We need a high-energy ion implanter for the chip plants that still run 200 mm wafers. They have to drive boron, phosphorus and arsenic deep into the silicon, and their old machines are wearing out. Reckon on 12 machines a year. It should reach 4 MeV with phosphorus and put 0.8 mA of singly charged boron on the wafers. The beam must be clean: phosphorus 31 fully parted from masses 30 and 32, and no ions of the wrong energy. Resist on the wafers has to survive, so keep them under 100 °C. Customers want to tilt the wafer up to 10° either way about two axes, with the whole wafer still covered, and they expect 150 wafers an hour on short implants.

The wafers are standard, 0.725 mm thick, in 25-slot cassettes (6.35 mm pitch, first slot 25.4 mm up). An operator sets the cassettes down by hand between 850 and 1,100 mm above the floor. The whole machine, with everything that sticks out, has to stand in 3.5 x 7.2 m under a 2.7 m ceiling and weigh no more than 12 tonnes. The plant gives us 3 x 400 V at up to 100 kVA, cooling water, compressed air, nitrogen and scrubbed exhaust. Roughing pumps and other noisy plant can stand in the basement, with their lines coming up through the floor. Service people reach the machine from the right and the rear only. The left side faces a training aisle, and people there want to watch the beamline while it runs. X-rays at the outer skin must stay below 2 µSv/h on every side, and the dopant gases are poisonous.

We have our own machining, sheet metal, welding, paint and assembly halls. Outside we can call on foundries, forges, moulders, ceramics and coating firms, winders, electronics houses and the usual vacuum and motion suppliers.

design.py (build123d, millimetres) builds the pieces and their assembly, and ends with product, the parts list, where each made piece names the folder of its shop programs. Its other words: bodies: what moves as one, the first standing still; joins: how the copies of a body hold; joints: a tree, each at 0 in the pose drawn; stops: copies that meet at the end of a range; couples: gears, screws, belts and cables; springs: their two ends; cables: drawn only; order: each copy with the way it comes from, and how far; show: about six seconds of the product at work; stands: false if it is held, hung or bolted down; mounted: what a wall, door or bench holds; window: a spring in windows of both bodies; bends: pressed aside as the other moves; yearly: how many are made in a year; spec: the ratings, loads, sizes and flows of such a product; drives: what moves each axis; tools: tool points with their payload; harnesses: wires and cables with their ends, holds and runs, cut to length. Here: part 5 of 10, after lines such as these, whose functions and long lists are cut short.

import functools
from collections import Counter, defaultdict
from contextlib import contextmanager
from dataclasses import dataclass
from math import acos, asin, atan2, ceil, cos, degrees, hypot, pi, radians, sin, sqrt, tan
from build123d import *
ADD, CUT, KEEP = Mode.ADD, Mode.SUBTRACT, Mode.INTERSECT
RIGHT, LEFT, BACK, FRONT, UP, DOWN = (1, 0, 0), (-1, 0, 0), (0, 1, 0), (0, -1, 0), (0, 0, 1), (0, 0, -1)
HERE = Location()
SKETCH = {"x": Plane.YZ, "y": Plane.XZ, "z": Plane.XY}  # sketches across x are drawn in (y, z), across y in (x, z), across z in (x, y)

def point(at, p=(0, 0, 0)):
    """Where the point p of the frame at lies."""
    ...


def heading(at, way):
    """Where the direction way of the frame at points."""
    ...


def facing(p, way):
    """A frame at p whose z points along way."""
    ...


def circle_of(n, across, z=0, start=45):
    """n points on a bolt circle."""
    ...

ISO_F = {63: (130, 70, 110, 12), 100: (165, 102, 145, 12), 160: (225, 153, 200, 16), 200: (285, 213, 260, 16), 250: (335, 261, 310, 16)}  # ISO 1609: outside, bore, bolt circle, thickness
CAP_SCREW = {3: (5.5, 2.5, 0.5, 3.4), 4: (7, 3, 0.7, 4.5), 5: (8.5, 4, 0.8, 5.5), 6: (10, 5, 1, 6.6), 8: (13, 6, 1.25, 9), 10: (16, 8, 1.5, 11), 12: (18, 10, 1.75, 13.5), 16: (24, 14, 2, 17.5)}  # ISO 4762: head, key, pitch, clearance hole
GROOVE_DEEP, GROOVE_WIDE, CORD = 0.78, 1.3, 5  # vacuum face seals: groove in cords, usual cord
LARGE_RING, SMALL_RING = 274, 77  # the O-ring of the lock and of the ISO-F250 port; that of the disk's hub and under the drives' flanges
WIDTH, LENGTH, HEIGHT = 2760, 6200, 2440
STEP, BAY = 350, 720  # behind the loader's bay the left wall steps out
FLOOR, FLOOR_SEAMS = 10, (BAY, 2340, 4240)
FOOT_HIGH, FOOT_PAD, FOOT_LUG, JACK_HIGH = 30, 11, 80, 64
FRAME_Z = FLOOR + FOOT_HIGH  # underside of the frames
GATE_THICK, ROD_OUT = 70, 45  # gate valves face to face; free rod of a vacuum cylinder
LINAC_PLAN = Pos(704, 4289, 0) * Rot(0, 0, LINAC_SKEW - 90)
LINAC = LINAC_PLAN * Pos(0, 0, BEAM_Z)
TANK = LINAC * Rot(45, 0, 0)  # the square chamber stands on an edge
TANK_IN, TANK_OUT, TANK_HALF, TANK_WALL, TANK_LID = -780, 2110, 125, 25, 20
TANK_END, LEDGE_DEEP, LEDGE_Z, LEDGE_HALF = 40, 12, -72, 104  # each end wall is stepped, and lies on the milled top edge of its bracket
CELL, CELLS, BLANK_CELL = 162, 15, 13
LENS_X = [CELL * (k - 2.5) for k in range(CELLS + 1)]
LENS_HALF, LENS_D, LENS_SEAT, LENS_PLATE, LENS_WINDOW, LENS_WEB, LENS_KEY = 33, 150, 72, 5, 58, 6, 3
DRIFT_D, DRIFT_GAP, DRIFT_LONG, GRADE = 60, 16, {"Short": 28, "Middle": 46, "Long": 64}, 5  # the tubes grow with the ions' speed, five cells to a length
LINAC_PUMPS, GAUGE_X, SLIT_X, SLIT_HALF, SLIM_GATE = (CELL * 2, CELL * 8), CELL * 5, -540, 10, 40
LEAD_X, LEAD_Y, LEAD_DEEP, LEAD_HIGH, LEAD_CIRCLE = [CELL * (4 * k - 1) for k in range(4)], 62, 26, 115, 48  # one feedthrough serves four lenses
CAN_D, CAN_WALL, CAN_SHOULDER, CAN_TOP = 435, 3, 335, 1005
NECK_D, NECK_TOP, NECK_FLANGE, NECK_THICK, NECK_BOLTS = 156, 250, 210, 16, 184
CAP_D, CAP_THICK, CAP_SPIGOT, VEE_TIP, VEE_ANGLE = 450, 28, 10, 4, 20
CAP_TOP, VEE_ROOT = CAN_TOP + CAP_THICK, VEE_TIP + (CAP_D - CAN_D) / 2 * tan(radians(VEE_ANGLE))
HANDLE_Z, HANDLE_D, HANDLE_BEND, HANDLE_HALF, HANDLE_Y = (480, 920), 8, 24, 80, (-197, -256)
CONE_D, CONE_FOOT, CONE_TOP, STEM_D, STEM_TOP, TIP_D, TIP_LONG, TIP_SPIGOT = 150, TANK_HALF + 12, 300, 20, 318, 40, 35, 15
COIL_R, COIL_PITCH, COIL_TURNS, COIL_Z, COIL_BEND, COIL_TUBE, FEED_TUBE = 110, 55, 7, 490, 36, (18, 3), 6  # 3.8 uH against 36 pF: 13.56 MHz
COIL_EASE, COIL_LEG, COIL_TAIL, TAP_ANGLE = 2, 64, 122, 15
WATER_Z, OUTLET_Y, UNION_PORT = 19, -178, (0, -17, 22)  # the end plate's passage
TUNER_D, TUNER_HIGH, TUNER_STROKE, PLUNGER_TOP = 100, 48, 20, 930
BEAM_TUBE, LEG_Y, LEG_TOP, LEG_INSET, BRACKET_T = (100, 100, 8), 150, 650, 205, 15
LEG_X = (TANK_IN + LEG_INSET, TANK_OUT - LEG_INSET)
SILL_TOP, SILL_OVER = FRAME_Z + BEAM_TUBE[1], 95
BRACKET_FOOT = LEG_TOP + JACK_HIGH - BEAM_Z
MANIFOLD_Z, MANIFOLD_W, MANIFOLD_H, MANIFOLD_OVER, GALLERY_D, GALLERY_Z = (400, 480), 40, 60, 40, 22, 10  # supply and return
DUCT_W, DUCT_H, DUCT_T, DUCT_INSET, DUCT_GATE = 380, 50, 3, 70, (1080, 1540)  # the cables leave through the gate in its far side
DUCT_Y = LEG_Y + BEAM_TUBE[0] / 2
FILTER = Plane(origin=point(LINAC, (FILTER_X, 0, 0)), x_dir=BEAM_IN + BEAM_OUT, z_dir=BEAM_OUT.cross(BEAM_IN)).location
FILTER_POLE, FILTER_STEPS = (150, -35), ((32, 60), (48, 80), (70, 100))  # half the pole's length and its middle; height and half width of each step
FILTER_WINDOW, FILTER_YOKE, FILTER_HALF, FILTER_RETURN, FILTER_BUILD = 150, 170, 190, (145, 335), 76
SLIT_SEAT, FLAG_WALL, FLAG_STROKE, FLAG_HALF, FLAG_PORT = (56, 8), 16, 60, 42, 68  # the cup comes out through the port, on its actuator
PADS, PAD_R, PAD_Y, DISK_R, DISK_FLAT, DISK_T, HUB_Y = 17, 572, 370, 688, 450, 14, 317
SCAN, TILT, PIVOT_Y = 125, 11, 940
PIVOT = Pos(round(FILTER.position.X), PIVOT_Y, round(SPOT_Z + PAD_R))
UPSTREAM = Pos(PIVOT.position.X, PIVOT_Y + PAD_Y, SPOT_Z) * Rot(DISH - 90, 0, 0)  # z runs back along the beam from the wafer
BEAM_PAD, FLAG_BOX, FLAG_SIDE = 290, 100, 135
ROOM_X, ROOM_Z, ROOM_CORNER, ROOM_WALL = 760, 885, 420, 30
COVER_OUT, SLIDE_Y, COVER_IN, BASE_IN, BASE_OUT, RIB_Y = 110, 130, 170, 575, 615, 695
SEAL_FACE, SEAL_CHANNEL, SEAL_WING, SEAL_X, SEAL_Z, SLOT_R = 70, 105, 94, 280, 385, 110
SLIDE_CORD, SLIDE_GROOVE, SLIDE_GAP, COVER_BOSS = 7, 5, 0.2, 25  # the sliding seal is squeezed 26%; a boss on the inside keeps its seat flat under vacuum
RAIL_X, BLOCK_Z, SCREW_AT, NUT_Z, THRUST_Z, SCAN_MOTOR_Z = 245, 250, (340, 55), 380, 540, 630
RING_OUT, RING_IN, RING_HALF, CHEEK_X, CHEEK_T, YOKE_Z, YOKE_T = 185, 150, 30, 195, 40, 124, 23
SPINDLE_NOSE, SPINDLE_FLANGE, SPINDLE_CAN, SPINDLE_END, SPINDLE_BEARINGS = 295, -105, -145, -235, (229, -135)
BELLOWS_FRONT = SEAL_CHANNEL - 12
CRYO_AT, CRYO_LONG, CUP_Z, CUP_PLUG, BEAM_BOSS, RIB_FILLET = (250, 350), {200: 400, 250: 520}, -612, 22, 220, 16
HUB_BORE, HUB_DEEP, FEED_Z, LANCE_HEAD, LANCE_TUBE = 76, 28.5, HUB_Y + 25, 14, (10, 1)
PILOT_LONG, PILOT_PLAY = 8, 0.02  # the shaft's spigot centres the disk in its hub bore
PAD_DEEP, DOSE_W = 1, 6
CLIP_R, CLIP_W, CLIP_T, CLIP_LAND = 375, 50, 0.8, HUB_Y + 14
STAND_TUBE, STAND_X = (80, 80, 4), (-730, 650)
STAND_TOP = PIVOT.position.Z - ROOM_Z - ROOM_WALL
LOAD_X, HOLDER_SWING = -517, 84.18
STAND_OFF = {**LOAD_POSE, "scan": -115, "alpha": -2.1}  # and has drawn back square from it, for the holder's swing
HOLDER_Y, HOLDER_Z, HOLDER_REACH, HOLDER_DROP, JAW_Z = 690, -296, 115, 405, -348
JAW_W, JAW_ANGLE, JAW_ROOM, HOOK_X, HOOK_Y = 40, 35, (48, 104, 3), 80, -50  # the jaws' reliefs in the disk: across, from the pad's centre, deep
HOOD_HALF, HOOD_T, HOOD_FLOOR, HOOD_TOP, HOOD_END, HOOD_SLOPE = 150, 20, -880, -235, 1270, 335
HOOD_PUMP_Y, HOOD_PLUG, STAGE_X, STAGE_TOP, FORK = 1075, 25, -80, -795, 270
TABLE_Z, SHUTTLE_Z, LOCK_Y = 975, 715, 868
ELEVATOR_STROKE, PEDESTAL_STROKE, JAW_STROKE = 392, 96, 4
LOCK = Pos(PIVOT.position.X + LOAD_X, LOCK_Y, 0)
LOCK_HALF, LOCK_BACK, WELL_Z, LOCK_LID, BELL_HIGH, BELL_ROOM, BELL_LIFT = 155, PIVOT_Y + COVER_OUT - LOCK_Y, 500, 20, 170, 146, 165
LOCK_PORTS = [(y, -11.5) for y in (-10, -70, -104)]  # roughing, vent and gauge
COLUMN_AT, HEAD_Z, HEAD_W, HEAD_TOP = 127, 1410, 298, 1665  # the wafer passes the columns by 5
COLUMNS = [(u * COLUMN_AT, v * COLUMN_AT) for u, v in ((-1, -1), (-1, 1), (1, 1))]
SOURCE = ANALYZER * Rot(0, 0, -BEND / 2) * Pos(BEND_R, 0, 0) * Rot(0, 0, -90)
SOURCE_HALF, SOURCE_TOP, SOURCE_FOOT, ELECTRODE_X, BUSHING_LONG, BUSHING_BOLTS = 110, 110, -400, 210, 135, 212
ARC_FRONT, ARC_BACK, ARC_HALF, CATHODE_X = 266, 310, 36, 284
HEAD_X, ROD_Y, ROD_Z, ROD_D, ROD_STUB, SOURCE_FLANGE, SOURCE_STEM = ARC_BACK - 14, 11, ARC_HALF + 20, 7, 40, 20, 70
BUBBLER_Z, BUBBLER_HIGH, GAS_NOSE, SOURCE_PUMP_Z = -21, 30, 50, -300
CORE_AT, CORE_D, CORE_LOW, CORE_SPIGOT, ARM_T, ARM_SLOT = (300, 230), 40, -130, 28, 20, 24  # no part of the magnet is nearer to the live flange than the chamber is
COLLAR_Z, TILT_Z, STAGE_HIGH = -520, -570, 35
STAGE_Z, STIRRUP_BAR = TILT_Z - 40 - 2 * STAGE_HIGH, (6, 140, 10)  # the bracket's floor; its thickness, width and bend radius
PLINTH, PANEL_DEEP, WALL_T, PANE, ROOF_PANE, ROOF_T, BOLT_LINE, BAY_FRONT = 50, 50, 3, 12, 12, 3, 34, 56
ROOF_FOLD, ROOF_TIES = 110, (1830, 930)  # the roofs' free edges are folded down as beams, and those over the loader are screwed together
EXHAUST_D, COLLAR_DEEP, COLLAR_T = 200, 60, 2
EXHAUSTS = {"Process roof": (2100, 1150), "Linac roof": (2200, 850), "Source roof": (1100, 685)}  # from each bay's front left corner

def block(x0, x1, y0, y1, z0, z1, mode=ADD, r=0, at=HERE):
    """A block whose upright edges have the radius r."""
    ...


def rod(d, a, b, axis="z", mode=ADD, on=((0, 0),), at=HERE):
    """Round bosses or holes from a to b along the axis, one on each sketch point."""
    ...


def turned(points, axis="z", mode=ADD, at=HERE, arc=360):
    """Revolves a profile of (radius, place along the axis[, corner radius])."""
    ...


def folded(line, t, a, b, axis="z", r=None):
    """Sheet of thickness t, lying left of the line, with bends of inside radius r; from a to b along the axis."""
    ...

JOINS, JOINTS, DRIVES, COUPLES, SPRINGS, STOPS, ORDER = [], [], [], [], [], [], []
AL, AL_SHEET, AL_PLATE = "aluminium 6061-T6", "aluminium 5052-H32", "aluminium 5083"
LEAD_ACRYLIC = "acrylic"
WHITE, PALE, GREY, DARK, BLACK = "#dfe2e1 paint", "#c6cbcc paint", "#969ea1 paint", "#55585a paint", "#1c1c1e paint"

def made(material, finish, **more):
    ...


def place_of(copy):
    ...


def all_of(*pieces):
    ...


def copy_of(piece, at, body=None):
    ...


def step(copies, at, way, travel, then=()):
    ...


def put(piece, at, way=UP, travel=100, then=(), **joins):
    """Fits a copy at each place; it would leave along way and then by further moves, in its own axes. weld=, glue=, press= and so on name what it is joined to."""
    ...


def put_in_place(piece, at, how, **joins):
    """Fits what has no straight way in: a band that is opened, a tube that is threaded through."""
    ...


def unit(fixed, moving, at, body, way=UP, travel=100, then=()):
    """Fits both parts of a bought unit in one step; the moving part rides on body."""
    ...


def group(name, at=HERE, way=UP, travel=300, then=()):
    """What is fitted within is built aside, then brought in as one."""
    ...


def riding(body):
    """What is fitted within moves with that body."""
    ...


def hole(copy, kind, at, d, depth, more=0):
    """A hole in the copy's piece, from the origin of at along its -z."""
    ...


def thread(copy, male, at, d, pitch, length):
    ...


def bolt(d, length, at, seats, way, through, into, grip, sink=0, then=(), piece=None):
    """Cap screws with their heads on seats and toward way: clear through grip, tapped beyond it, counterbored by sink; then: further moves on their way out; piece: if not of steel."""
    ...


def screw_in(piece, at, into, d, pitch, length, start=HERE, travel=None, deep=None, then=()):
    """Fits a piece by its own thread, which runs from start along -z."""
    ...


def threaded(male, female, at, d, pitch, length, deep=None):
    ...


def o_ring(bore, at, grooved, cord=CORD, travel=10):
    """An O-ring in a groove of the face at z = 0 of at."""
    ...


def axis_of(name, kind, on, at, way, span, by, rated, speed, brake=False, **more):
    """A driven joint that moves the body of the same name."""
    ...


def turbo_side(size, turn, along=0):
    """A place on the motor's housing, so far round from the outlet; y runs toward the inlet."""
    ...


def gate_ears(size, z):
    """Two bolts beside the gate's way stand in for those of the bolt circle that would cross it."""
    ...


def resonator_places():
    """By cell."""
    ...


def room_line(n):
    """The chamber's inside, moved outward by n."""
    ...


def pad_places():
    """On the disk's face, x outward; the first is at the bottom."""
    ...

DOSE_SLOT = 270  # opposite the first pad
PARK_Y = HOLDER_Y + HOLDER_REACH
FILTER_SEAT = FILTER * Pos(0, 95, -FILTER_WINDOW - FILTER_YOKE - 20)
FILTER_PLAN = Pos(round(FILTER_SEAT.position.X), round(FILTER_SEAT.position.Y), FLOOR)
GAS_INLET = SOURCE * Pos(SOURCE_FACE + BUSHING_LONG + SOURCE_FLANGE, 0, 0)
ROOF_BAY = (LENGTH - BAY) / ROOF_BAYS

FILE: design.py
def roof_panel(w, d, t, back=True, vent=None, notch=0):
    """Lies on the fascias; the edges that span free are folded down. The front fold begins later by notch, where a wall stands under it."""
    with BuildPart() as p:
        block(0, w, 2 * t, d - 2 * t * back, 0, t)
        folded([(d, -ROOF_FOLD)] * back + [(d, t), (0, t), (0, -ROOF_FOLD)], t, PANEL_DEEP + 5, w - PANEL_DEEP - 5, "x")
        if notch:
            block(0, notch + PANEL_DEEP + 5, 0, 2 * t, -ROOF_FOLD, t, CUT)
        if vent:
            rod(EXHAUST_D, 0, t, mode=CUT, on=[vent])
    return p.part


@made(AL_SHEET, WHITE)
def make_loader_roof():
    return roof_panel(WIDTH, BAY - BAY_FRONT + 1, ROOF_T)


@made(LEAD_ACRYLIC, "clear")
def make_process_roof():
    return roof_panel(WIDTH + STEP, ROOF_BAY, ROOF_PANE, vent=EXHAUSTS["Process roof"], notch=STEP)


@made(LEAD_ACRYLIC, "clear")
def make_linac_roof():
    return roof_panel(WIDTH + STEP, ROOF_BAY, ROOF_PANE, vent=EXHAUSTS["Linac roof"])


@made(LEAD_ACRYLIC, "clear")
def make_source_roof():
    return roof_panel(WIDTH + STEP, ROOF_BAY, ROOF_PANE, back=False, vent=EXHAUSTS["Source roof"])


@made("aluminium 3003-H14", PALE)
def make_exhaust_collar():
    r, t = EXHAUST_D / 2, COLLAR_T
    with BuildPart() as p:
        turned([(r - 16, -COLLAR_DEEP), (r + t, -COLLAR_DEEP, 3 * t), (r + t, -t, 2 * t), (r + 35, -t), (r + 35, 0), (r, 0, 3 * t), (r, t - COLLAR_DEEP, 2 * t), (r - 16, t - COLLAR_DEEP)])
    return p.part


# ======== Fitting, in the order of assembly ========

FLOORS = [put("Loader floor", HERE), *(put(name, Pos(-STEP, y, 0)) for name, y in zip(("Process floor", "Linac floor", "Source floor"), FLOOR_SEAMS))]


def floor_under(at, p=(0, 0, 0)):
    return FLOORS[sum(point(at, p)[1] > y for y in FLOOR_SEAMS)]


def foot_under(member, wall, at):
    """A levelling foot on the floor plate, screwed into the member above it."""
    return screw_in("Levelling foot", at * Pos(0, 0, FLOOR), member, 20, 1.5, 35, facing((0, 0, FOOT_HIGH), DOWN), deep=wall)


def anchor(feet):
    for foot in feet:
        bolt(12, 20, place_of(foot), [(FOOT_LUG, 0, FOOT_PAD)], UP, foot, floor_under(place_of(foot), (FOOT_LUG, 0, 0)), FOOT_PAD)


def flange_on(piece, size, at, wall, travel=60):
    """A pump on an ISO-F port of a wall."""
    _, bore, circle, thick = ISO_F[size]
    o_ring(bore + 7, at, wall)
    name = put(piece, at, UP, travel)
    bolt(*((8, 25) if size < 160 else (10, 30)), at, circle_of(4, circle, thick) if size == 63 else circle_of(8, circle, thick, 22.5), UP, name, wall, thick)
    return name


def valved_pump(piece, valve, name, size, at, wall, seal, newtons, turn=0):
    """A cryopump behind its gate valve. All 12 holes of its flange are bolted: eight right through, and four into the valve, over the gate's way."""
    _, bore, circle, thick = ISO_F[size]
    o_ring(seal, at, wall)
    body, gate = unit(valve, f"{valve} gate", at, name)
    bolt(10, 30, at, gate_ears(size, thick), UP, body, wall, thick, GATE_THICK - thick)
    o_ring(seal, face := at * Pos(0, 0, GATE_THICK), body)
    pump, seats = put(piece, face * Rot(0, 0, turn)), circle_of(12, circle, thick, -45)
    bolt(10, 100, face, seats[4:], UP, [pump, body], wall, GATE_THICK + thick)
    bolt(10, 30, face, seats[:4], UP, pump, body, thick)
    axis_of(name, "slide", "frame", at * Pos(0, 0, GATE_THICK / 2), RIGHT, (0, bore + 6), (body, gate), newtons, 90)


def vacuum_cylinder(name, at, wall, stroke):
    """The cylinder stands on the wall at z = 0 of at and pushes its rod inward; gives the rod."""
    case, piston = unit("Vacuum cylinder", "Vacuum cylinder rod", at, name, UP, ROD_OUT + 20)
    hole(wall, "clear", at, 20, 30)
    bolt(6, 20, at, circle_of(2, 54, 10, 90), UP, case, wall, 10)
    axis_of(name, "slide", "frame", at, DOWN, (0, stroke), (case, piston), (200, 290), 150)
    return piston


def fit_combs(at, on):
    for turn in (0, 180):
        comb = put("Wafer comb", at * Rot(0, 0, turn))
        bolt(5, 16, place_of(comb), [(76, y, 10) for y in (-16, 16)], UP, comb, on, 10)


def on_rod(piece, piston, d=8):
    """Screws a piece, drawn from the rod's shoulder along +z, onto a vacuum cylinder's rod."""
    at = place_of(piston) * Pos(0, 0, -ROD_OUT)
    name = put(piece, at * Rot(180, 0, 0), UP, 15)
    threaded(piston, name, at, d, CAP_SCREW[d][2], 10)
    return name


def grade_of(cell):
    return list(DRIFT_LONG)[min(max(cell, 0), CELLS - 1) // GRADE]


def fit_lens(k, bar):
    """The lens before cell k. One vented screw draws insulator and frame onto the bar."""
    at, before, after = TANK * Pos(LENS_X[k], 0, 0), grade_of(k - 1), grade_of(k)
    frame = put(f"{before} cell frame" if before == after else f"{before} to {after.lower()} cell frame", at, UP, 40)
    with group(f"quadrupole {k + 1}", at, BACK, 150):
        insulator = put("Lens insulator", at)
        for turn in (90, -90):
            put("Lens poles", at * Rot(0, turn, 0), UP, 60, glue=insulator)
    bolt(6, 30, at, [(0, 0, -LENS_SEAT - 7)], DOWN, [bar, frame], insulator, LENS_SEAT + 7 - LENS_WINDOW - LENS_KEY, TANK_HALF - LENS_SEAT - 7)


def fit_resonator(n, cell, at, chamber):
    cap, wound = at * Pos(0, 0, CAP_TOP), at * Rot(0, 0, 180)
    o_ring(109, at * Pos(0, 0, TANK_HALF), chamber)
    outward, rising = heading(LINAC.inverse() * at, UP)[1:]
    away = lambda y, z: heading(at.inverse() * LINAC, (0, y, z))
    with group(f"resonator {n}", at, UP, 180, [away(2500 * outward, 0)]):
        neck = put("Can neck", at)
        can = put("Resonator can", at, weld=neck)
        for handle in put("Can handle", [at * Pos(0, 0, z) for z in HANDLE_Z], FRONT, 30, weld=can):
            for x in (-HANDLE_HALF, HANDLE_HALF):
                hole(can, "clear", place_of(handle) * facing((x, -CAN_D / 2, 0), FRONT), HANDLE_D + 0.1, 25)
        with group(f"end plate {n}", at, UP, 720):
            end_plate = put("End plate", at * Pos(0, 0, CAN_TOP))
            hole(end_plate, "tap", place_of(end_plate) * facing((-COIL_R, OUTLET_Y, WATER_Z), FRONT), 8, 12, 1)
            union = screw_in("Coil union", cap * Pos(-COIL_R, -COIL_LEG, 0), end_plate, 30, 1.5, CAP_THICK + CAP_SPIGOT, travel=60)
            motor, spindle = unit("Tuner motor", "Tuner rod", cap, f"tuner {n}", UP, 130)
            threaded(motor, end_plate, cap, 36, 1.5, 20, CAP_THICK + CAP_SPIGOT)
            with riding(f"tuner {n}"):
                plunger = put("Tuning plunger", at * Pos(0, 0, PLUNGER_TOP), DOWN, 30)
            threaded(spindle, plunger, place_of(plunger), 12, 1.75, 12)
            with group(f"coil {n}", at, DOWN, 250):
                coil = put("Resonator coil", wound)
                tip = put("Coil tip", at * Pos(0, 0, STEM_TOP), DOWN, 30, solder=coil)
                put("Coil spacer", wound, LEFT, 40, glue=coil)
            JOINS.append([coil, union, "solder"])
            screw_in("RF jack", cap * Rot(0, 0, -TAP_ANGLE) * Pos(-COIL_R, 0, 0), end_plate, 20, 1, 16, travel=180, deep=CAP_THICK + CAP_SPIGOT)
        put_in_place("Can band", at * Pos(0, 0, CAN_TOP), "opened", clamp=[can, end_plate])
        with group(f"electrode {n}", at, DOWN, 230):
            cone = put("Ceramic cone", at)
            stem = put("Electrode stem", at, UP, 300, braze=cone)
        threaded(stem, tip, at * facing((0, 0, STEM_TOP), DOWN), 12, 1, 18)
        threaded(stem, put(f"{grade_of(cell)} drift tube", at, DOWN, 20), at * Pos(0, 0, DRIFT_D / 2 - 2), 10, 1, 10, 15)
    for side in (-1, 1):
        seats = [c for c in circle_of(4, NECK_BOLTS, TANK_HALF + NECK_THICK) if c[1] * side > 0]
        under = rising < 0 and heading(at, (0, side, 0))[2] < 0
        bolt(8, 30, at, seats, UP, neck, chamber, NECK_THICK, then=[(0, side * 95, 0), *([away(0, -185), away(2500, 0)] if under else [(0, side * 1500, 1500)])])
    axis_of(f"tuner {n}", "slide", "frame", cap, UP, (-TUNER_STROKE, TUNER_STROKE), (motor, spindle), (200, 400), 5, True)


def fit_linac():
    half, under = BEAM_TUBE[0] / 2, TANK * Pos(0, 0, -TANK_HALF - TANK_LID)
    with group("linac frame"):
        ties = put("Linac tie", [LINAC_PLAN * Pos(x, half - LEG_Y, FRAME_Z + half) for x in LEG_X])
        sills = [put("Linac sill", LINAC_PLAN * Pos(LEG_X[0] - SILL_OVER, side * LEG_Y, FRAME_Z + half), (0, side, 0), weld=ties) for side in (-1, 1)]
        legs = [put("Linac leg", [LINAC_PLAN * Pos(x, side * LEG_Y, SILL_TOP) for x in LEG_X], weld=sill) for side, sill in zip((-1, 1), sills)]
        saddles = [put("Linac saddle", LINAC_PLAN * Pos(x, 0, LEG_TOP), weld=pair) for x, pair in zip(LEG_X, zip(*legs))]
        put("Linac duct", LINAC_PLAN * Pos(LEG_X[0] + DUCT_INSET, DUCT_Y - DUCT_W, SILL_TOP), weld=sills)
        feet = [foot_under(sill, BEAM_TUBE[2], LINAC_PLAN * Pos(x, side * LEG_Y, 0) * Rot(0, 0, side * 90)) for side, sill in zip((-1, 1), sills) for x in (LEG_X[0] + 120, LEG_X[1] - 120)]
        jacks = [[screw_in("Levelling jack", place_of(saddle) * Pos(0, y, 0), saddle, 24, 3, 30) for y in (-LEG_Y, LEG_Y)] for saddle in saddles]
        for z in MANIFOLD_Z:
            manifold = put("Water manifold", at := LINAC_PLAN * Pos(0, LEG_Y + half, z), BACK)
            for x, leg in zip(LEG_X, legs[1]):
                bolt(8, 30, at, [(x, MANIFOLD_W / 2, -17)], BACK, manifold, leg, MANIFOLD_W / 2, MANIFOLD_W / 2)
            screw_in("Water port", at * facing((LEG_X[0] - MANIFOLD_OVER, MANIFOLD_W / 2, GALLERY_Z), LEFT), manifold, 27, 1.5, FLOOR)
        screw_in("Flow switch", at * facing((LEG_X[0] + 60, MANIFOLD_W, GALLERY_Z), BACK), manifold, 12, 1, 8, travel=30, deep=MANIFOLD_W / 2)  # in the return
    anchor(feet)
    with group("linac chamber", LINAC, (-3, 0, 1), 10, [(-300, 0, 300), (0, 0, 1800)]):
        chamber = put("Linac chamber", TANK)
        put("Linac shield", TANK, UP, 270, glue=chamber)
        with group("lens train", TANK, DOWN, 230):
            bar = put("Alignment bar", TANK)
            slit = put("Resolving slit", TANK * Pos(SLIT_X, 0, 0))
            bolt(6, 30, place_of(slit), [(0, 0, -LENS_SEAT - 20)], DOWN, bar, slit, 20, TANK_HALF - LENS_SEAT - 20)
            for k in range(len(LENS_X)):
                fit_lens(k, bar)
            cover = put("Linac lid", TANK * Pos(0, 0, -TANK_HALF), DOWN)
            bolt(8, 30, TANK, [(CELL * k, 0, 20 - TANK_HALF) for k in (-2, 5, 11)], UP, bar, cover, 20, TANK_HALF - LENS_SEAT + LENS_KEY - 20)
            for x in LEAD_X:
                screw_in("Lens feedthrough", under * Pos(x, LEAD_Y, 0) * Rot(180, 0, 0), cover, 60, 1.5, 14, travel=50, deep=TANK_LID)
            put("Linac lid seal", TANK * Pos(0, 0, -TANK_HALF - GROOVE_DEEP * CORD / 2), UP, 230)
        bolt(6, 30, under, [(TANK_IN + 70 + 550 * k, y, 0) for k in range(6) for y in (8 - TANK_HALF, TANK_HALF - 8)], DOWN, cover, chamber, TANK_LID)
        for x in LINAC_PUMPS:
            flange_on("Linac turbopump", 160, under * Pos(x, 0, 0) * Rot(180, 0, 0), cover)
        screw_in("Lock valve", place_of("Linac turbopump-1") * turbo_side(160, -90), "Linac turbopump-1", 12, 1, 7)  # vents the linac
        screw_in("Ion gauge", under * facing((GAUGE_X, 60, 0), DOWN), cover, 24, 1.5, 16, deep=TANK_LID)
        for x, way in ((TANK_IN, LEFT), (TANK_OUT, RIGHT)):
            o_ring(ISO_F[63][1] + 7, LINAC * facing((x, 0, 0), way), chamber)
        inlet = LINAC * Pos(TANK_IN, 0, 0) * Rot(0, -90, 90)
        valve = unit("Source valve", "Source gate", inlet, "source gate")
        bolt(8, 30, inlet, circle_of(4, ISO_F[63][2], 16, 0)[1:], UP, valve[0], chamber, 16, SLIM_GATE - 16)
        o_ring(ISO_F[63][1] + 7, inlet * Pos(0, 0, SLIM_GATE), valve[0])
        axis_of("source gate", "slide", "frame", inlet * Pos(0, 0, SLIM_GATE / 2), RIGHT, (0, ISO_F[63][1] + 6), valve, (300, 420), 100)
        brackets = []
        for k, at in enumerate((LINAC * Pos(TANK_IN + LEDGE_DEEP, 0, 0), LINAC * Pos(TANK_OUT - LEDGE_DEEP, 0, 0) * Rot(0, 0, 180))):
            with group(f"linac bracket {k + 1}", at, DOWN, 150):
                brackets.append(put("Linac bracket", at))
                put("Bracket gusset", [at * Pos(0, side * (LEG_Y - 60), BRACKET_FOOT + BRACKET_T) for side in (-1, 1)], (1, 0, 1), weld=brackets[-1])
            bolt(10, 30, at, [(-BRACKET_T, y, LEDGE_Z - 22) for y in (-56, 56)], LEFT, brackets[-1], chamber, BRACKET_T)
    for bracket, pair in zip(brackets, jacks):
        for jack, side in zip(pair, (-1, 1)):
            bolt(12, 45, place_of(jack), [(0, 0, JACK_HIGH + BRACKET_T)], UP, bracket, jack, BRACKET_T, then=[(0, side * 150, 0)])
    for flange in all_of("Beam flange"):
        bolt(8, 25, place_of(flange), circle_of(4, *ISO_F[63][2:]), UP, flange, chamber, ISO_F[63][3])
    for n, (cell, at) in enumerate(resonator_places().items(), 1):
        fit_resonator(n, cell, at, chamber)


SPINDLE = PIVOT * Rot(-90, 0, 0)
HOOD = PIVOT * Pos(LOAD_X, 0, 0)


def bearing(size, at, shaft_body, seat, way=UP, travel=60, then=()):
    """A ball bearing pressed into its seat; gives the inner ring."""
    outer, inner = unit(f"Bearing {size} outer", f"Bearing {size} inner", at, shaft_body, way, travel, then)
    JOINS.append([outer, seat, "press"])
    return inner


def fit_spindle():
    """Gives the housing, the shaft and the bellows' flange."""
    housing = put("Spindle housing", SPINDLE)
    bellows = put("Gimbal bellows", SPINDLE * Pos(0, 0, SPINDLE_FLANGE), UP, 420, weld=housing)
    with riding("scan"):
        flange = put("Bellows flange", SPINDLE, UP, 220)
    SPRINGS.append({"copy": bellows, "from": ["beta", point(PIVOT, (0, SPINDLE_FLANGE, 0))], "to": ["scan", point(PIVOT, (0, BELLOWS_FRONT, 0))]})
    races = [bearing(6010, SPINDLE * Pos(0, 0, z), "spin", housing, way, 130) for z, way in zip(SPINDLE_BEARINGS, (UP, DOWN))]
    put("Spindle seal", SPINDLE, press=housing)
    with riding("spin"):
        shaft = put("Spindle shaft", SPINDLE, UP, 540, press=races)
        nut = put("Spindle lock nut", SPINDLE * Pos(0, 0, SPINDLE_BEARINGS[1]), DOWN, 110)
        threaded(shaft, nut, place_of(nut), 50, 1.5, 12, 12)
    stator, rotor = unit("Spin stator", "Spin rotor", SPINDLE, "spin", DOWN)
    JOINS.extend([[stator, housing, "press"], [rotor, shaft, "press"]])
    cap, end = put("Spindle cap", SPINDLE, DOWN), SPINDLE * Pos(0, 0, SPINDLE_END - 12) * Rot(180, 0, 0)
    bolt(5, 25, end, circle_of(4, 183), UP, cap, housing, 12)
    union, spigot = unit("Water union", "Water union rotor", end, "spin")
    threaded(union, cap, end, 36, 1.5, 12)
    threaded(spigot, shaft, end * Pos(0, 0, -17), 20, 1.5, 16)
    axis_of("spin", "hinge", "beta", SPINDLE, UP, None, (stator, rotor), (40, 90), 7200)
    return housing, shaft, flange

def fit_disk_drive(cover):
    put("Sliding seal", PIVOT * Pos(0, SLIDE_Y + SLIDE_GROOVE - SLIDE_CORD / 2 + 0.1, 0), FRONT, 200)
    blocks = []
    for x in (-RAIL_X, RAIL_X):
        rail, pair = copy_of("Scan rail", PIVOT * Pos(x, 0, 0)), [copy_of("Scan block", PIVOT * Pos(x, 0, z), "scan") for z in (-BLOCK_Z, BLOCK_Z)]
        step([rail, *pair], PIVOT, FRONT, 200)
        bolt(6, 30, place_of(rail), [(0, SLIDE_Y - 13, z) for z in (-390, -150, 150, 390)], FRONT, rail, cover, 13, 9)
        blocks += pair
    for z in (-1, 1):
        screw_in("Scan buffer", PIVOT * facing((-150, SLIDE_Y, z * (SEAL_Z + SCAN + 16)), FRONT), cover, 10, 1.5, 14)
    with riding("scan"):
        slide = put("Seal plate", PIVOT, FRONT, 200)
        for one in blocks:
            bolt(6, 30, place_of(one), [(s * 17.5, SEAL_FACE, s * 17.5) for s in (-1, 1)], FRONT, slide, one, SEAL_WING - SEAL_FACE)
        o_ring(205, PIVOT * facing((0, SEAL_CHANNEL, 0), FRONT), slide)
    screw_at = PIVOT * Pos(*SCREW_AT, THRUST_Z)
    with group("scan drive", PIVOT, FRONT, 200):
        with riding("scan"):
            bracket = put("Nut bracket", PIVOT)
            nut, screw = copy_of("Scan nut", PIVOT * Pos(*SCREW_AT, NUT_Z)), copy_of("Scan screw", screw_at, "scan screw")
            step([nut, screw], PIVOT, UP, 220)
            bolt(8, 25, place_of(nut), circle_of(4, 65, 12), UP, nut, bracket, 12)
        mount = put("Screw housing", screw_at)
        JOINS.append([bearing(6204, screw_at, "scan screw", mount, UP, 100), screw, "press"])
        with riding("scan screw"):
            lock_nut = put("Screw lock nut", screw_at * Pos(0, 0, 14))
            threaded(screw, lock_nut, screw_at * Pos(0, 0, 24), 20, 1, 10, 10)
            coupling = put("Scan coupling", screw_at * Pos(0, 0, 28), clamp=screw)
        motor, motor_shaft = unit("Scan motor", "Scan motor shaft", PIVOT * Pos(*SCREW_AT, SCAN_MOTOR_Z), "scan screw")
        JOINS.append([coupling, motor_shaft, "clamp"])
        bolt(8, 25, place_of(motor), circle_of(4, 115, 12), UP, motor, mount, 12)
    with riding("scan"):
        bolt(12, 45, PIVOT, [(x, 40, NUT_Z - 25) for x in (228, 258)], FRONT, bracket, slide, SEAL_FACE - 40)
    bolt(12, 45, screw_at, [(x, SLIDE_Y - SCREW_AT[1] - 25, z) for x in (-71, 71) for z in (10, 70)], FRONT, mount, cover, 25)
    with group("gimbal", PIVOT, FRONT, 400):
        with riding("beta"):
            housing, shaft, flange = fit_spindle()
            arms = [put(name, PIVOT * Rot(0, turn, 0) * Pos(0, 0, YOKE_Z)) for name, turn in (("Upper yoke arm", 0), ("Lower yoke arm", 180))]
            for arm in arms:
                bolt(10, 30, place_of(arm), [(x, SPINDLE_FLANGE - 20, 12) for x in (-25, 25)], UP, arm, housing, 12, YOKE_T - 12)
        with riding("alpha"):
            with group("gimbal ring", PIVOT, BACK, 400):
                gimbal = put("Gimbal ring", PIVOT)
                bearing(6204, low := PIVOT * facing((0, 0, -RING_IN), DOWN), "beta", gimbal, DOWN, 60, [heading(low.inverse(), (0, 80, 0))])
            beta = unit("Beta drive", "Beta shaft", PIVOT * Pos(0, 0, RING_OUT), "beta")
            bolt(6, 30, place_of(beta[0]), [(x, y, 12) for x in (-53, 53) for y in (-20, 20)], UP, beta[0], gimbal, 12)
            JOINS.append([beta[1], arms[0], "press"])
        with riding("beta"):
            screw_in("Trunnion pin", low, arms[1], 16, 2, 18, travel=60)
        with riding("scan"):
            cheeks = [put("Bearing cheek", PIVOT * Pos(-CHEEK_X - CHEEK_T, 0, 0), LEFT), put("Bearing cheek", PIVOT * Pos(CHEEK_X, 0, 0), RIGHT)]
            bearing(6204, side := PIVOT * facing((-CHEEK_X, 0, 0), LEFT), "alpha", cheeks[0])
            alpha = unit("Alpha drive", "Alpha shaft", PIVOT * Pos(CHEEK_X + CHEEK_T, 0, 0) * Rot(0, 90, 0), "alpha")
            bolt(10, 30, place_of(alpha[0]), circle_of(4, 148, 14), UP, alpha[0], cheeks[1], 14)
        with riding("alpha"):
            screw_in("Trunnion pin", side, gimbal, 16, 2, 18, travel=65)
            JOINS.append([alpha[1], gimbal, "press"])
    with riding("scan"):
        for one in cheeks:
            bolt(12, 45, place_of(one), [(CHEEK_T / 2, SEAL_FACE - 25, z) for z in (-104, 104)], FRONT, one, slide, 25)
        bolt(8, 25, SPINDLE, circle_of(4, 240, BELLOWS_FRONT), DOWN, flange, slide, 12)
    with riding("spin"):
        o_ring(SMALL_RING, SPINDLE * Pos(0, 0, HUB_Y), shaft, travel=PILOT_LONG + 10)
        with group("disk", SPINDLE, UP, 620):
            disk = put("Wafer disk", SPINDLE)
            put("Channel cover", SPINDLE, DOWN, weld=disk)
            put("Water lance", SPINDLE, DOWN, glue=put("Lance head", SPINDLE * Pos(0, 0, HUB_Y + HUB_DEEP), DOWN, press=disk))
            put("Wafer", SPINDLE * pad_places()[0] * Pos(0.5, 0, -PAD_DEEP), UP, 10)
            bolt(4, 8, SPINDLE, circle_of(6, 2 * CLIP_R, CLIP_LAND - CLIP_T, DOSE_SLOT + 30), DOWN, put("Clip ring", SPINDLE, DOWN, 620), disk, CLIP_T)
        bolt(10, 30, SPINDLE, circle_of(6, 116, HUB_Y + 15, DOSE_SLOT), UP, disk, shaft, 15, 17)
    axis_of("scan", "slide", "frame", PIVOT * Pos(RAIL_X, SLIDE_Y - 11, 0), UP, (-SCAN, SCAN), (motor, motor_shaft), (5600, 14000), 100, True)
    JOINTS.append({"name": "scan screw", "type": "hinge", "on": "frame", "moves": "scan screw", "at": point(screw_at), "axis": UP})
    COUPLES.append({"follows": "scan screw", "drive": "scan", "ratio": -36, "between": [screw, nut], "unit": True})
    axis_of("alpha", "hinge", "scan", PIVOT, RIGHT, (-TILT, TILT), alpha, (380, 840), 5, True)
    axis_of("beta", "hinge", "alpha", PIVOT, UP, (-TILT, TILT), beta, (87, 229), 5, True)


def fit_hood(base):
    hub = HOOD * Pos(0, HOLDER_Y, HOLDER_Z)
    with group("hood", PIVOT, BACK, 550):
        floor = put("Hood floor", HOOD)
        wrap = [floor, put("Hood wrap", HOOD, weld=floor)]
        sides = [put("Hood outer side", HOOD * Pos(-HOOD_HALF - HOOD_T, 0, 0), LEFT, weld=wrap), put("Hood drive side", HOOD * Pos(HOOD_HALF, 0, 0), RIGHT, weld=wrap)]
        flange = put("Hood flange", HOOD, FRONT, weld=wrap + sides)
        piston = vacuum_cylinder("pedestal", HOOD * Pos(0, PARK_Y, HOOD_FLOOR) * Rot(180, 0, 0), floor, PEDESTAL_STROKE)
        with riding("pedestal"):
            on_rod("Wafer pedestal", piston)
        with group("shuttle", PIVOT, FRONT, 600):
            stage = unit("Shuttle stage", "Shuttle carriage", HOOD * Pos(STAGE_X, 0, 0), "shuttle")
        bolt(6, 30, place_of(stage[0]), [(x, y, HOOD_FLOOR + HOOD_T + 20) for x in (-23, 23) for y in (680, 900)], UP, stage[0], floor, 20, 30)
        with riding("shuttle"):
            fork = put("Shuttle fork", Pos(LOCK.position.X, PIVOT_Y + PARK_Y, SHUTTLE_Z), UP, 30)
            bolt(5, 25, place_of(fork), [(STAGE_X + x, FORK, -7) for x in (-22, 22)], UP, fork, stage[1], 17, 7)
        with group("wafer holder", PIVOT, FRONT, 300), riding("holder"):
            arm = put("Holder arm", hub)
            for name, piece, y, turn in (("right jaw", "Holder jaw", 0, 0), ("left jaw", "Holder jaw", 0, 180), ("hook", "Clip hook", HOOK_Y, 0)):
                centre = hub * Pos(0, HOLDER_REACH + y, -HOLDER_DROP) * Rot(0, 0, turn)
                seat = centre * Pos(14, 0, HOLDER_DROP + JAW_Z) * Rot(0, 90, 0)
                case, pin = unit("Jaw slide", "Jaw slide rod", seat, name)
                threaded(case, arm, seat, 8, 1.25, 10)
                with riding(name):
                    threaded(pin, put(piece, centre, RIGHT), seat * Pos(0, 0, 76) * Rot(180, 0, 0), 6, 1, 10)
                axis_of(name, "slide", "holder", seat, UP, (0, JAW_STROKE), (case, pin), (8, 12), 20)
        o_ring(SMALL_RING, port := hub * Pos(HOOD_HALF + HOOD_T, 0, 0) * Rot(0, 90, 0), sides[1])
        drive = unit("Holder drive", "Holder shaft", port, "holder", UP, 200)
        hole(sides[1], "clear", place_of(drive[0]), 24, HOOD_T)
        bolt(6, 20, place_of(drive[0]), circle_of(4, 110, 10), UP, drive[0], sides[1], 10)
        with riding("holder"):
            bolt(6, 20, hub, [(0, -28, 0)], FRONT, [], arm, 6)
        screw_in("Hood feedthrough", place_of(drive[0]) * Pos(0, 100, 0), sides[1], 36, 1.5, 18, travel=40, deep=HOOD_T)
        valved_pump("Hood cryopump", "Hood valve", "hood gate", 200, HOOD * Pos(0, HOOD_PUMP_Y, HOOD_FLOOR) * Rot(180, 0, 0), floor, ISO_F[200][1] + 7, (900, 1150))
        put("Hood seal", HOOD * Pos(0, BASE_OUT + GROOVE_DEEP * CORD / 2, 0), FRONT, 470)
    bolt(8, 30, HOOD, [(s * (HOOD_HALF + 34), BASE_OUT + HOOD_T - 5, HOOD_FLOOR + 15 + 210 * k) for s in (-1, 1) for k in range(4)], BACK, flange, base, HOOD_T - 5, 5)
    axis_of("shuttle", "slide", "frame", place_of(stage[0]) * Pos(0, PARK_Y + FORK, STAGE_TOP - 25), FRONT, (0, PIVOT_Y + PARK_Y - LOCK_Y), stage, (60, 120), 600)
    axis_of("holder", "hinge", "frame", hub, LEFT, (0, HOLDER_SWING), drive, (15, 40), 120, True, after=STAND_OFF)


def fit_lock(cover):
    table, seat, slit = LOCK * Pos(0, 0, TABLE_Z), LOCK * Pos(0, 0, TABLE_Z - LOCK_LID), LOCK * Pos(0, 0, SHUTTLE_Z)
    with group("load lock", LOCK, FRONT):
        well = put("Lock well", slit)
        o_ring(SMALL_RING, under := LOCK * Pos(0, 0, WELL_Z) * Rot(180, 0, 0), well)
        lift = unit("Elevator cylinder", "Elevator rod", under, "elevator", UP, 460)
        hole(well, "clear", place_of(lift[0]), 30, 20)
        for start, aside in ((0, ()), (90, [(200, 0, 0)])):
            bolt(8, 25, place_of(lift[0]), circle_of(2, 126, 12, start), UP, lift[0], well, 12, then=aside)
        with riding("elevator"):
            platen = put("Elevator platen", seat)
            threaded(lift[1], platen, seat * Pos(0, 0, -24) * Rot(180, 0, 0), 16, 1.5, 16)
            JOINS.append([o_ring(245, seat, platen), platen, "rests"])
            fit_combs(seat, platen)
        o_ring(LARGE_RING, seat, well)
        top = put("Lock lid", table, UP, 200)
        JOINS.append([o_ring(LARGE_RING, table, top), top, "rests"])
        for piece, (y, z) in zip(("Lock valve", "Lock valve", "Lock gauge"), LOCK_PORTS):
            screw_in(piece, table * Pos(LOCK_HALF, y, z) * SKETCH["x"].location, top, 12, 1, 7)
        columns = put("Lock column", [table * Pos(*c, 0) for c in COLUMNS])
        for column in columns:
            hole(top, "clear", place_of(column), 13.5, LOCK_LID)
            threaded(column, well, place_of(column) * Pos(0, 0, -LOCK_LID), 12, 1.75, 20)
        bolt(12, 45, table, [(COLUMN_AT, -COLUMN_AT, 0)], UP, top, well, LOCK_LID)
        with riding("bell"):
            bell = put("Lock bell", table, UP, 450)
        head = put("Lock head", LOCK * Pos(0, 0, HEAD_Z))
        for column in columns:
            bolt(10, 30, place_of(column), [(0, 0, HEAD_Z - TABLE_Z + 12)], UP, head, column, 12)
        ram = unit("Bell cylinder", "Bell rod", LOCK * Pos(0, 0, HEAD_Z + 12), "bell", UP, 300)
        threaded(ram[1], bell, table * Pos(0, 0, BELL_HIGH + 14), 12, 1.25, 18)
        bolt(6, 20, place_of(head), circle_of(2, 54), DOWN, head, ram[0], 12)
        with group("head cover", LOCK, UP, 360):
            hood = [put("Head cover", LOCK * Pos(0, 0, HEAD_TOP))]
            hood.append(put("Head cover", place_of(hood[0]) * Rot(0, 0, 180), RIGHT, weld=hood[0]))
            put("Head cap", LOCK * Pos(-20, 20, HEAD_TOP + 160), weld=hood)
        for way, half in zip((RIGHT, LEFT), hood):
            bolt(4, 8, place_of(head), [(way[0] * (HEAD_W / 2 + 2), 0, 6)], way, half, head, 2)
        put("Slit seal", slit * Pos(0, LOCK_BACK - GROOVE_DEEP * CORD / 2, 0), BACK)
    bolt(8, 30, slit, [(s * (LOCK_HALF + 11), LOCK_BACK - 16, z) for s in (-1, 1) for z in (-80, 190)], FRONT, well, cover, 16)
    axis_of("elevator", "slide", "frame", place_of(lift[0]), UP, (0, ELEVATOR_STROKE), lift, (12000, 15000), 70, True)
    axis_of("bell", "slide", "frame", place_of(ram[0]), UP, (0, BELL_LIFT), ram, (500, 630), 150, True)


def fit_process_chamber():
    half, plan = STAND_TUBE[0] / 2, Pos(PIVOT.position.X, PIVOT_Y, 0)
    legs_y, caps, feet = (COVER_IN + half + 2, BASE_IN - half - 2), [], []
    with group("chamber stand"):
        tie = put("Stand tie", plan * Pos(STAND_X[0] + half, legs_y[1], FRAME_Z + half))
        for x, way, turn in zip(STAND_X, (LEFT, RIGHT), (0, 180)):
            sill = put("Stand sill", plan * Pos(x, COVER_OUT + 20, FRAME_Z + half), way, weld=tie)
            legs = put("Stand leg", [plan * Pos(x, y, FRAME_Z + 2 * half) for y in legs_y], weld=sill)
            caps.append(put("Stand cap", plan * Pos(x, COVER_IN + 2, STAND_TOP - half), weld=legs))
            feet += [foot_under(sill, STAND_TUBE[2], plan * Pos(x, COVER_OUT + y, 0) * Rot(0, 0, turn)) for y in (70, 670)]
    anchor(feet)
    with group("process chamber"):
        base = put("Chamber base", PIVOT)
        wall = put("Chamber wall", PIVOT, FRONT, weld=base)
        floor = put("Chamber floor", PIVOT * Pos(0, 0, -ROOM_Z), DOWN, weld=[base, wall])
    for cap in caps:
        bolt(12, 20, place_of(cap), [(0, y, half - STAND_TUBE[2]) for y in (130, 270)], DOWN, cap, floor, STAND_TUBE[2], 2 * half - STAND_TUBE[2])
    screw_in("Roughing valve", PIVOT * Pos(0, 260, -ROOM_Z - ROOM_WALL) * Rot(180, 0, 0), floor, 48, 1.5, FLOOR, deep=ROOM_WALL)
    fit_hood(base)
    with group("cover and disk", PIVOT, FRONT, 300):
        cover = put("Chamber cover", PIVOT)
        put("Cover seal", PIVOT * Pos(0, COVER_IN - GROOVE_DEEP * CORD / 2, 0), BACK)
        port = PIVOT * Pos(0, SLIDE_Y, CUP_Z) * Rot(90, 0, 0)
        housing = flange_on("Cup housing", 63, port, cover)
        put("Cup magnet", port, glue=housing)
        lead = screw_in("Cup feedthrough", port * Pos(0, 0, 110), housing, 36, 1.5, 14, travel=40, deep=14)
        threaded(lead, put("Faraday cup", port, DOWN, 140), port * Pos(0, 0, 86), 12, 1.75, 10)
        fit_disk_drive(cover)
    edge = [Vector(x, COVER_IN - 15, z) for x, z, _ in room_line(ROOM_WALL - 9)]
    seats = [a + (b - a) * ((k + 0.5) / n) for a, b, n in zip(edge, edge[1:] + edge[:1], (3, 1, 2, 1, 3, 4)) for k in range(n)]
    for held, part in ((wall, seats[:-4]), (floor, seats[-4:])):
        bolt(8, 30, PIVOT, part, FRONT, cover, held, 15, COVER_IN - COVER_OUT - 15)
    fit_lock(cover)
    port = PIVOT * Pos(CRYO_AT[0], RIB_Y + 2, CRYO_AT[1]) * Rot(-90, 0, 180)
    valved_pump("Chamber cryopump", "Cryo valve", "cryo gate", 250, port, base, LARGE_RING, (900, 1150), 180)
    screw_in("Ion gauge", PIVOT * facing((250, BASE_OUT, -20), BACK), base, 24, 1.5, 16, deep=BASE_OUT - BASE_IN)


def fit_energy_filter():
    port, base = UPSTREAM * Pos(0, 0, BEAM_PAD), "Chamber base-1"
    box_at, outlet = port * Pos(0, 0, GATE_THICK + ISO_F[100][3]), LINAC * Pos(TANK_OUT, 0, 0) * Rot(0, 90, 0)
    with group("beam valve", port, UP, 100):
        valve = unit("Beam valve", "Beam valve gate", port, "beam gate")
        o_ring(ISO_F[100][1] + 7, port * Rot(180, 0, 0), valve[0])
    axis_of("beam gate", "slide", "frame", port * Pos(0, 0, GATE_THICK / 2), RIGHT, (0, ISO_F[100][1] + 6), valve, (500, 700), 100)
    o_ring(ISO_F[100][1] + 7, port * Pos(0, 0, GATE_THICK), valve[0])
    with group("energy guide", port):
        box = put("Flag box", box_at)
        guide = put("Energy guide", FILTER, heading(FILTER.inverse() * port, UP), weld=box)
        put("Beam flange", outlet, DOWN, weld=guide)
        put("Energy slit", box_at * Pos(0, 0, FLAG_BOX - FLAG_WALL) * Rot(180, 0, 0), press=box)
        flange = put("Flag flange", port * Pos(0, 0, GATE_THICK), DOWN, weld=box)
    seats = circle_of(8, ISO_F[100][2], start=22.5)[1:-1] + gate_ears(100, 0)
    bolt(8, 100, box_at, seats, UP, [flange, valve[0]], base, GATE_THICK + ISO_F[100][3], then=[(-200, 0, 0), (0, 0, 250), (0, -1600, 280)])
    with group("flag", side := box_at * Pos(FLAG_SIDE, 0, 44) * Rot(0, 90, 0), UP, 120):
        actuator, stem = unit("Flag actuator", "Flag stem", side, "flag")
        with riding("flag"):
            on_rod("Flag cup", stem, 12)
    hole(box, "clear", side, FLAG_PORT, FLAG_WALL + 11)
    bolt(6, 20, side, [(x, y, 10) for x in (-33, 33) for y in (-33, 33)], UP, actuator, box, 10)
    axis_of("flag", "slide", "frame", side, DOWN, (0, FLAG_STROKE), (actuator, stem), (200, 290), 150)
    with group("energy magnet stand", FILTER_PLAN, RIGHT, 300):
        sole = put("Filter sole", FILTER_PLAN)
        seat = put("Filter seat", FILTER_SEAT, weld=put("Filter post", FILTER_PLAN * Pos(0, 0, 20), weld=sole))
    bolt(12, 20, FILTER_PLAN, [(x, y, 10) for x in (-290, 150) for y in (-220, 40)], UP, sole, FLOORS[1], 10, 10)
    with group("energy magnet", FILTER, BACK):
        leg = put("Filter return", FILTER)
        for k, at in enumerate((FILTER, FILTER * Rot(0, 180, 0))):
            with group(f"energy magnet half {k + 1}", at):
                yoke = put("Filter yoke", at)
                coil = put("Filter coil", at, DOWN, 130, glue=yoke)
                put("Coil terminal", FILTER * Pos(-FILTER_POLE[0] - FILTER_BUILD, -10, (-1) ** k * 85) * Rot(0, 180, 0), RIGHT, 20, glue=coil)
            bolt(16, 100, at, [(x, sum(FILTER_RETURN) / 2, FILTER_WINDOW + 70) for x in (-90, 90)], UP, yoke, leg, 70, FILTER_YOKE - 70)
    bolt(12, 45, FILTER_SEAT, [(x, y, 0) for x in (-135, 135) for y in (-110, 110)], DOWN, seat, yoke, 20)


def fit_manipulator(chamber):
    axis = SOURCE * Pos(ELECTRODE_X, 0, 0)
    o_ring(177, axis * facing((0, 0, SOURCE_FOOT), DOWN), chamber)
    with group("manipulator", SOURCE, DOWN, 400):
        flange = put("Manipulator flange", axis * Pos(0, 0, SOURCE_FOOT))
        bellows = put("Manipulator bellows", axis * Pos(0, 0, COLLAR_Z), DOWN, weld=flange)
        SPRINGS.append({"copy": bellows, "from": ["electrode tilt", point(axis, (0, 0, COLLAR_Z))], "to": ["frame", point(axis, (0, 0, SOURCE_FOOT - 20))]})
        with riding("electrode tilt"):
            arm = put("Electrode arm", axis, DOWN, 500)
        with group("electrode stages", SOURCE, BACK, 120):
            under, body, stages = None, "frame", []
            for k, (name, reach) in enumerate((("electrode gap", 10), ("electrode side", 5))):
                at = axis * Pos(0, 0, STAGE_Z + k * STAGE_HIGH) * Rot(0, 0, 90 * k)
                with riding(body):
                    stages.append(stage := unit("Electrode stage", "Electrode stage slider", at, name))
                    if under:
                        bolt(5, 25, at, [(x, 0, 18) for x in (-48, 48)], UP, stage[0], under, 18, 7)
                axis_of(name, "slide", body, at * Pos(0, 0, STAGE_HIGH - 15), RIGHT, (-reach, reach), stage, (300, 500), 2, True)
                under, body = stage[1], name
            with riding(body):
                tilt = unit("Tilt drive", "Tilt shaft", axis * Pos(0, 0, TILT_Z), "electrode tilt")
                bolt(5, 16, place_of(tilt[0]), [(x, 30, -30) for x in (-32, 32)], UP, tilt[0], under, 10)
            axis_of("electrode tilt", "hinge", body, place_of(tilt[0]), BACK, (-1.5, 1.5), tilt, (20, 30), 1, True)
        with riding("electrode tilt"):
            bolt(6, 12, axis, [(18, 0, TILT_Z)], RIGHT, [], arm, 4)
        bracket = put("Manipulator bracket", axis, DOWN)
        bolt(5, 16, place_of(stages[0][0]), [(0, y, -6) for y in (-28, 28)], DOWN, bracket, stages[0][0], 6)
        for side in (-1, 1):
            bolt(8, 25, axis, [(0, side * (SOURCE_HALF + 6), SOURCE_FOOT - 10)], (0, side, 0), bracket, flange, 6)
    bolt(8, 30, axis, circle_of(4, 250, SOURCE_FOOT - 20), DOWN, flange, chamber, 20)
    with riding("electrode tilt"):
        ground = put("Ground electrode", axis, UP, 15, [(250, 0, 0)])
        threaded(arm, ground, axis * facing((0, 0, -48), DOWN), 10, 1.5, 14)
        posts = [screw_in("Electrode insulator", axis * facing((9, y, 0), RIGHT), ground, 4, 0.7, 8, travel=150) for y in (-35, 35)]
        suppressor = put("Suppression electrode", axis * Pos(23, 0, 0), RIGHT, 150)
        for post in posts:
            bolt(4, 8, place_of(post), [(0, 0, 14)], UP, suppressor, post, 4, 4, then=[(0, 0, 150)])


def fit_source_head():
    """Gives the source's flange."""
    body = put("Source body", at := GAS_INLET * Pos(-SOURCE_FLANGE, 0, 0) * Rot(0, 90, 0))
    flange, rods = put("Source flange", at, weld=body), []
    thread(body, True, at * Pos(0, 0, SOURCE_FLANGE + GAS_NOSE - 4.8), 14.29, 1.411, 10.9)  # 9/16-18, for the gas hose's nut
    screw_in("Source bubbler", at * Pos(-BUBBLER_Z, 0, SOURCE_FLANGE), body, 12, 1, 10, travel=160)
    for y, z in ((-ROD_Y, ROD_Z), (ROD_Y, ROD_Z), (ROD_Y, -ROD_Z)):
        rods.append(screw_in("Source feedthrough", GAS_INLET * facing((0, y, z), RIGHT), flange, 16, 1, 14, travel=200, deep=SOURCE_FLANGE))
        hole(body, "clear", SOURCE * facing((ARC_BACK, y, z), LEFT), ROD_D + 4, 16)
    arc = put("Arc chamber", SOURCE, LEFT)
    bolt(4, 8, SOURCE, [(ARC_BACK - 3.5, 0, z) for z in (-16, 16)], LEFT, arc, body, 3.5, 4.5, [(-50, 0, 0)], "Arc screw")
    put("Arc liner", SOURCE, LEFT)
    screw_in("Repeller insulator", SOURCE * facing((CATHODE_X, 0, -ARC_HALF), DOWN), arc, 12, 1, 6, deep=6)
    clamp = put("Repeller clamp", SOURCE, LEFT)
    screw_in("Repeller", SOURCE * Pos(CATHODE_X, 0, 6 - ARC_HALF), clamp, 5, 0.8, 10, Pos(0, 0, ARC_HALF - ROD_Z), 33, 12, [(-60, 0, 0)])
    insulator = put("Cathode insulator", SOURCE, LEFT)
    bolt(5, 25, SOURCE, [(HEAD_X, y, ARC_HALF + 18) for y in (-21, 21)], LEFT, insulator, body, ARC_BACK - HEAD_X)
    shelf, strap = put("Cathode plate", SOURCE, LEFT), put("Cathode strap", SOURCE, LEFT)
    for y, through, grip in ((-12.5, [shelf], 24), (12.5, [strap, shelf], 25)):
        bolt(4, 30, SOURCE, [(HEAD_X - grip, y, ARC_HALF + 8)], LEFT, through, insulator, grip, piece="Cathode screw")
    bolt(4, 30, SOURCE, [(HEAD_X - 25, ROD_Y, -ROD_Z)], LEFT, [strap, clamp], rods[2], 25, piece="Cathode screw")
    with group("cathode", SOURCE, UP, 50):
        holder = put("Cathode holder", top := SOURCE * Pos(CATHODE_X, 0, ARC_HALF + 12))
        put("Cathode", top, UP, press=holder)
    threaded(holder, shelf, top, 16, 1, 8, 8)
    clips = []
    for y, lead in zip((-ROD_Y, ROD_Y), rods):
        hole(insulator, "clear", tip := SOURCE * facing((HEAD_X, y, ROD_Z), LEFT), ROD_D + 0.2, ARC_BACK - HEAD_X)
        clips.append(screw_in("Filament clip", tip, lead, 4, 0.7, 5))
    put("Filament", SOURCE, LEFT, 3.5, [(0, 0, 40)], clamp=clips)
    bolt(4, 8, SOURCE, [(ARC_FRONT - 3, y, 0) for y in (-20, 20)], LEFT, put("Arc slit", SOURCE, LEFT), arc, 3, piece="Arc screw")
    return flange


def fit_source_magnet(chamber):
    at = SOURCE * Pos(*CORE_AT, 0)
    with group("source magnet", SOURCE, BACK, 260):
        upper = put("Upper source pole", at * Pos(0, 0, SOURCE_TOP))
        core = put("Source core", at, DOWN, weld=upper)
        put("Source coil", at * Pos(0, 0, CORE_LOW + 35), DOWN, 240, glue=core)
        put("Lower source pole", at * Pos(0, 0, CORE_LOW - ARM_T), DOWN, press=core)
    bolt(8, 25, place_of(upper), [(-CORE_D / 2, y - CORE_AT[1], ARM_T - 9) for y in (68, 96)], UP, upper, chamber, ARM_T - 9, 9)
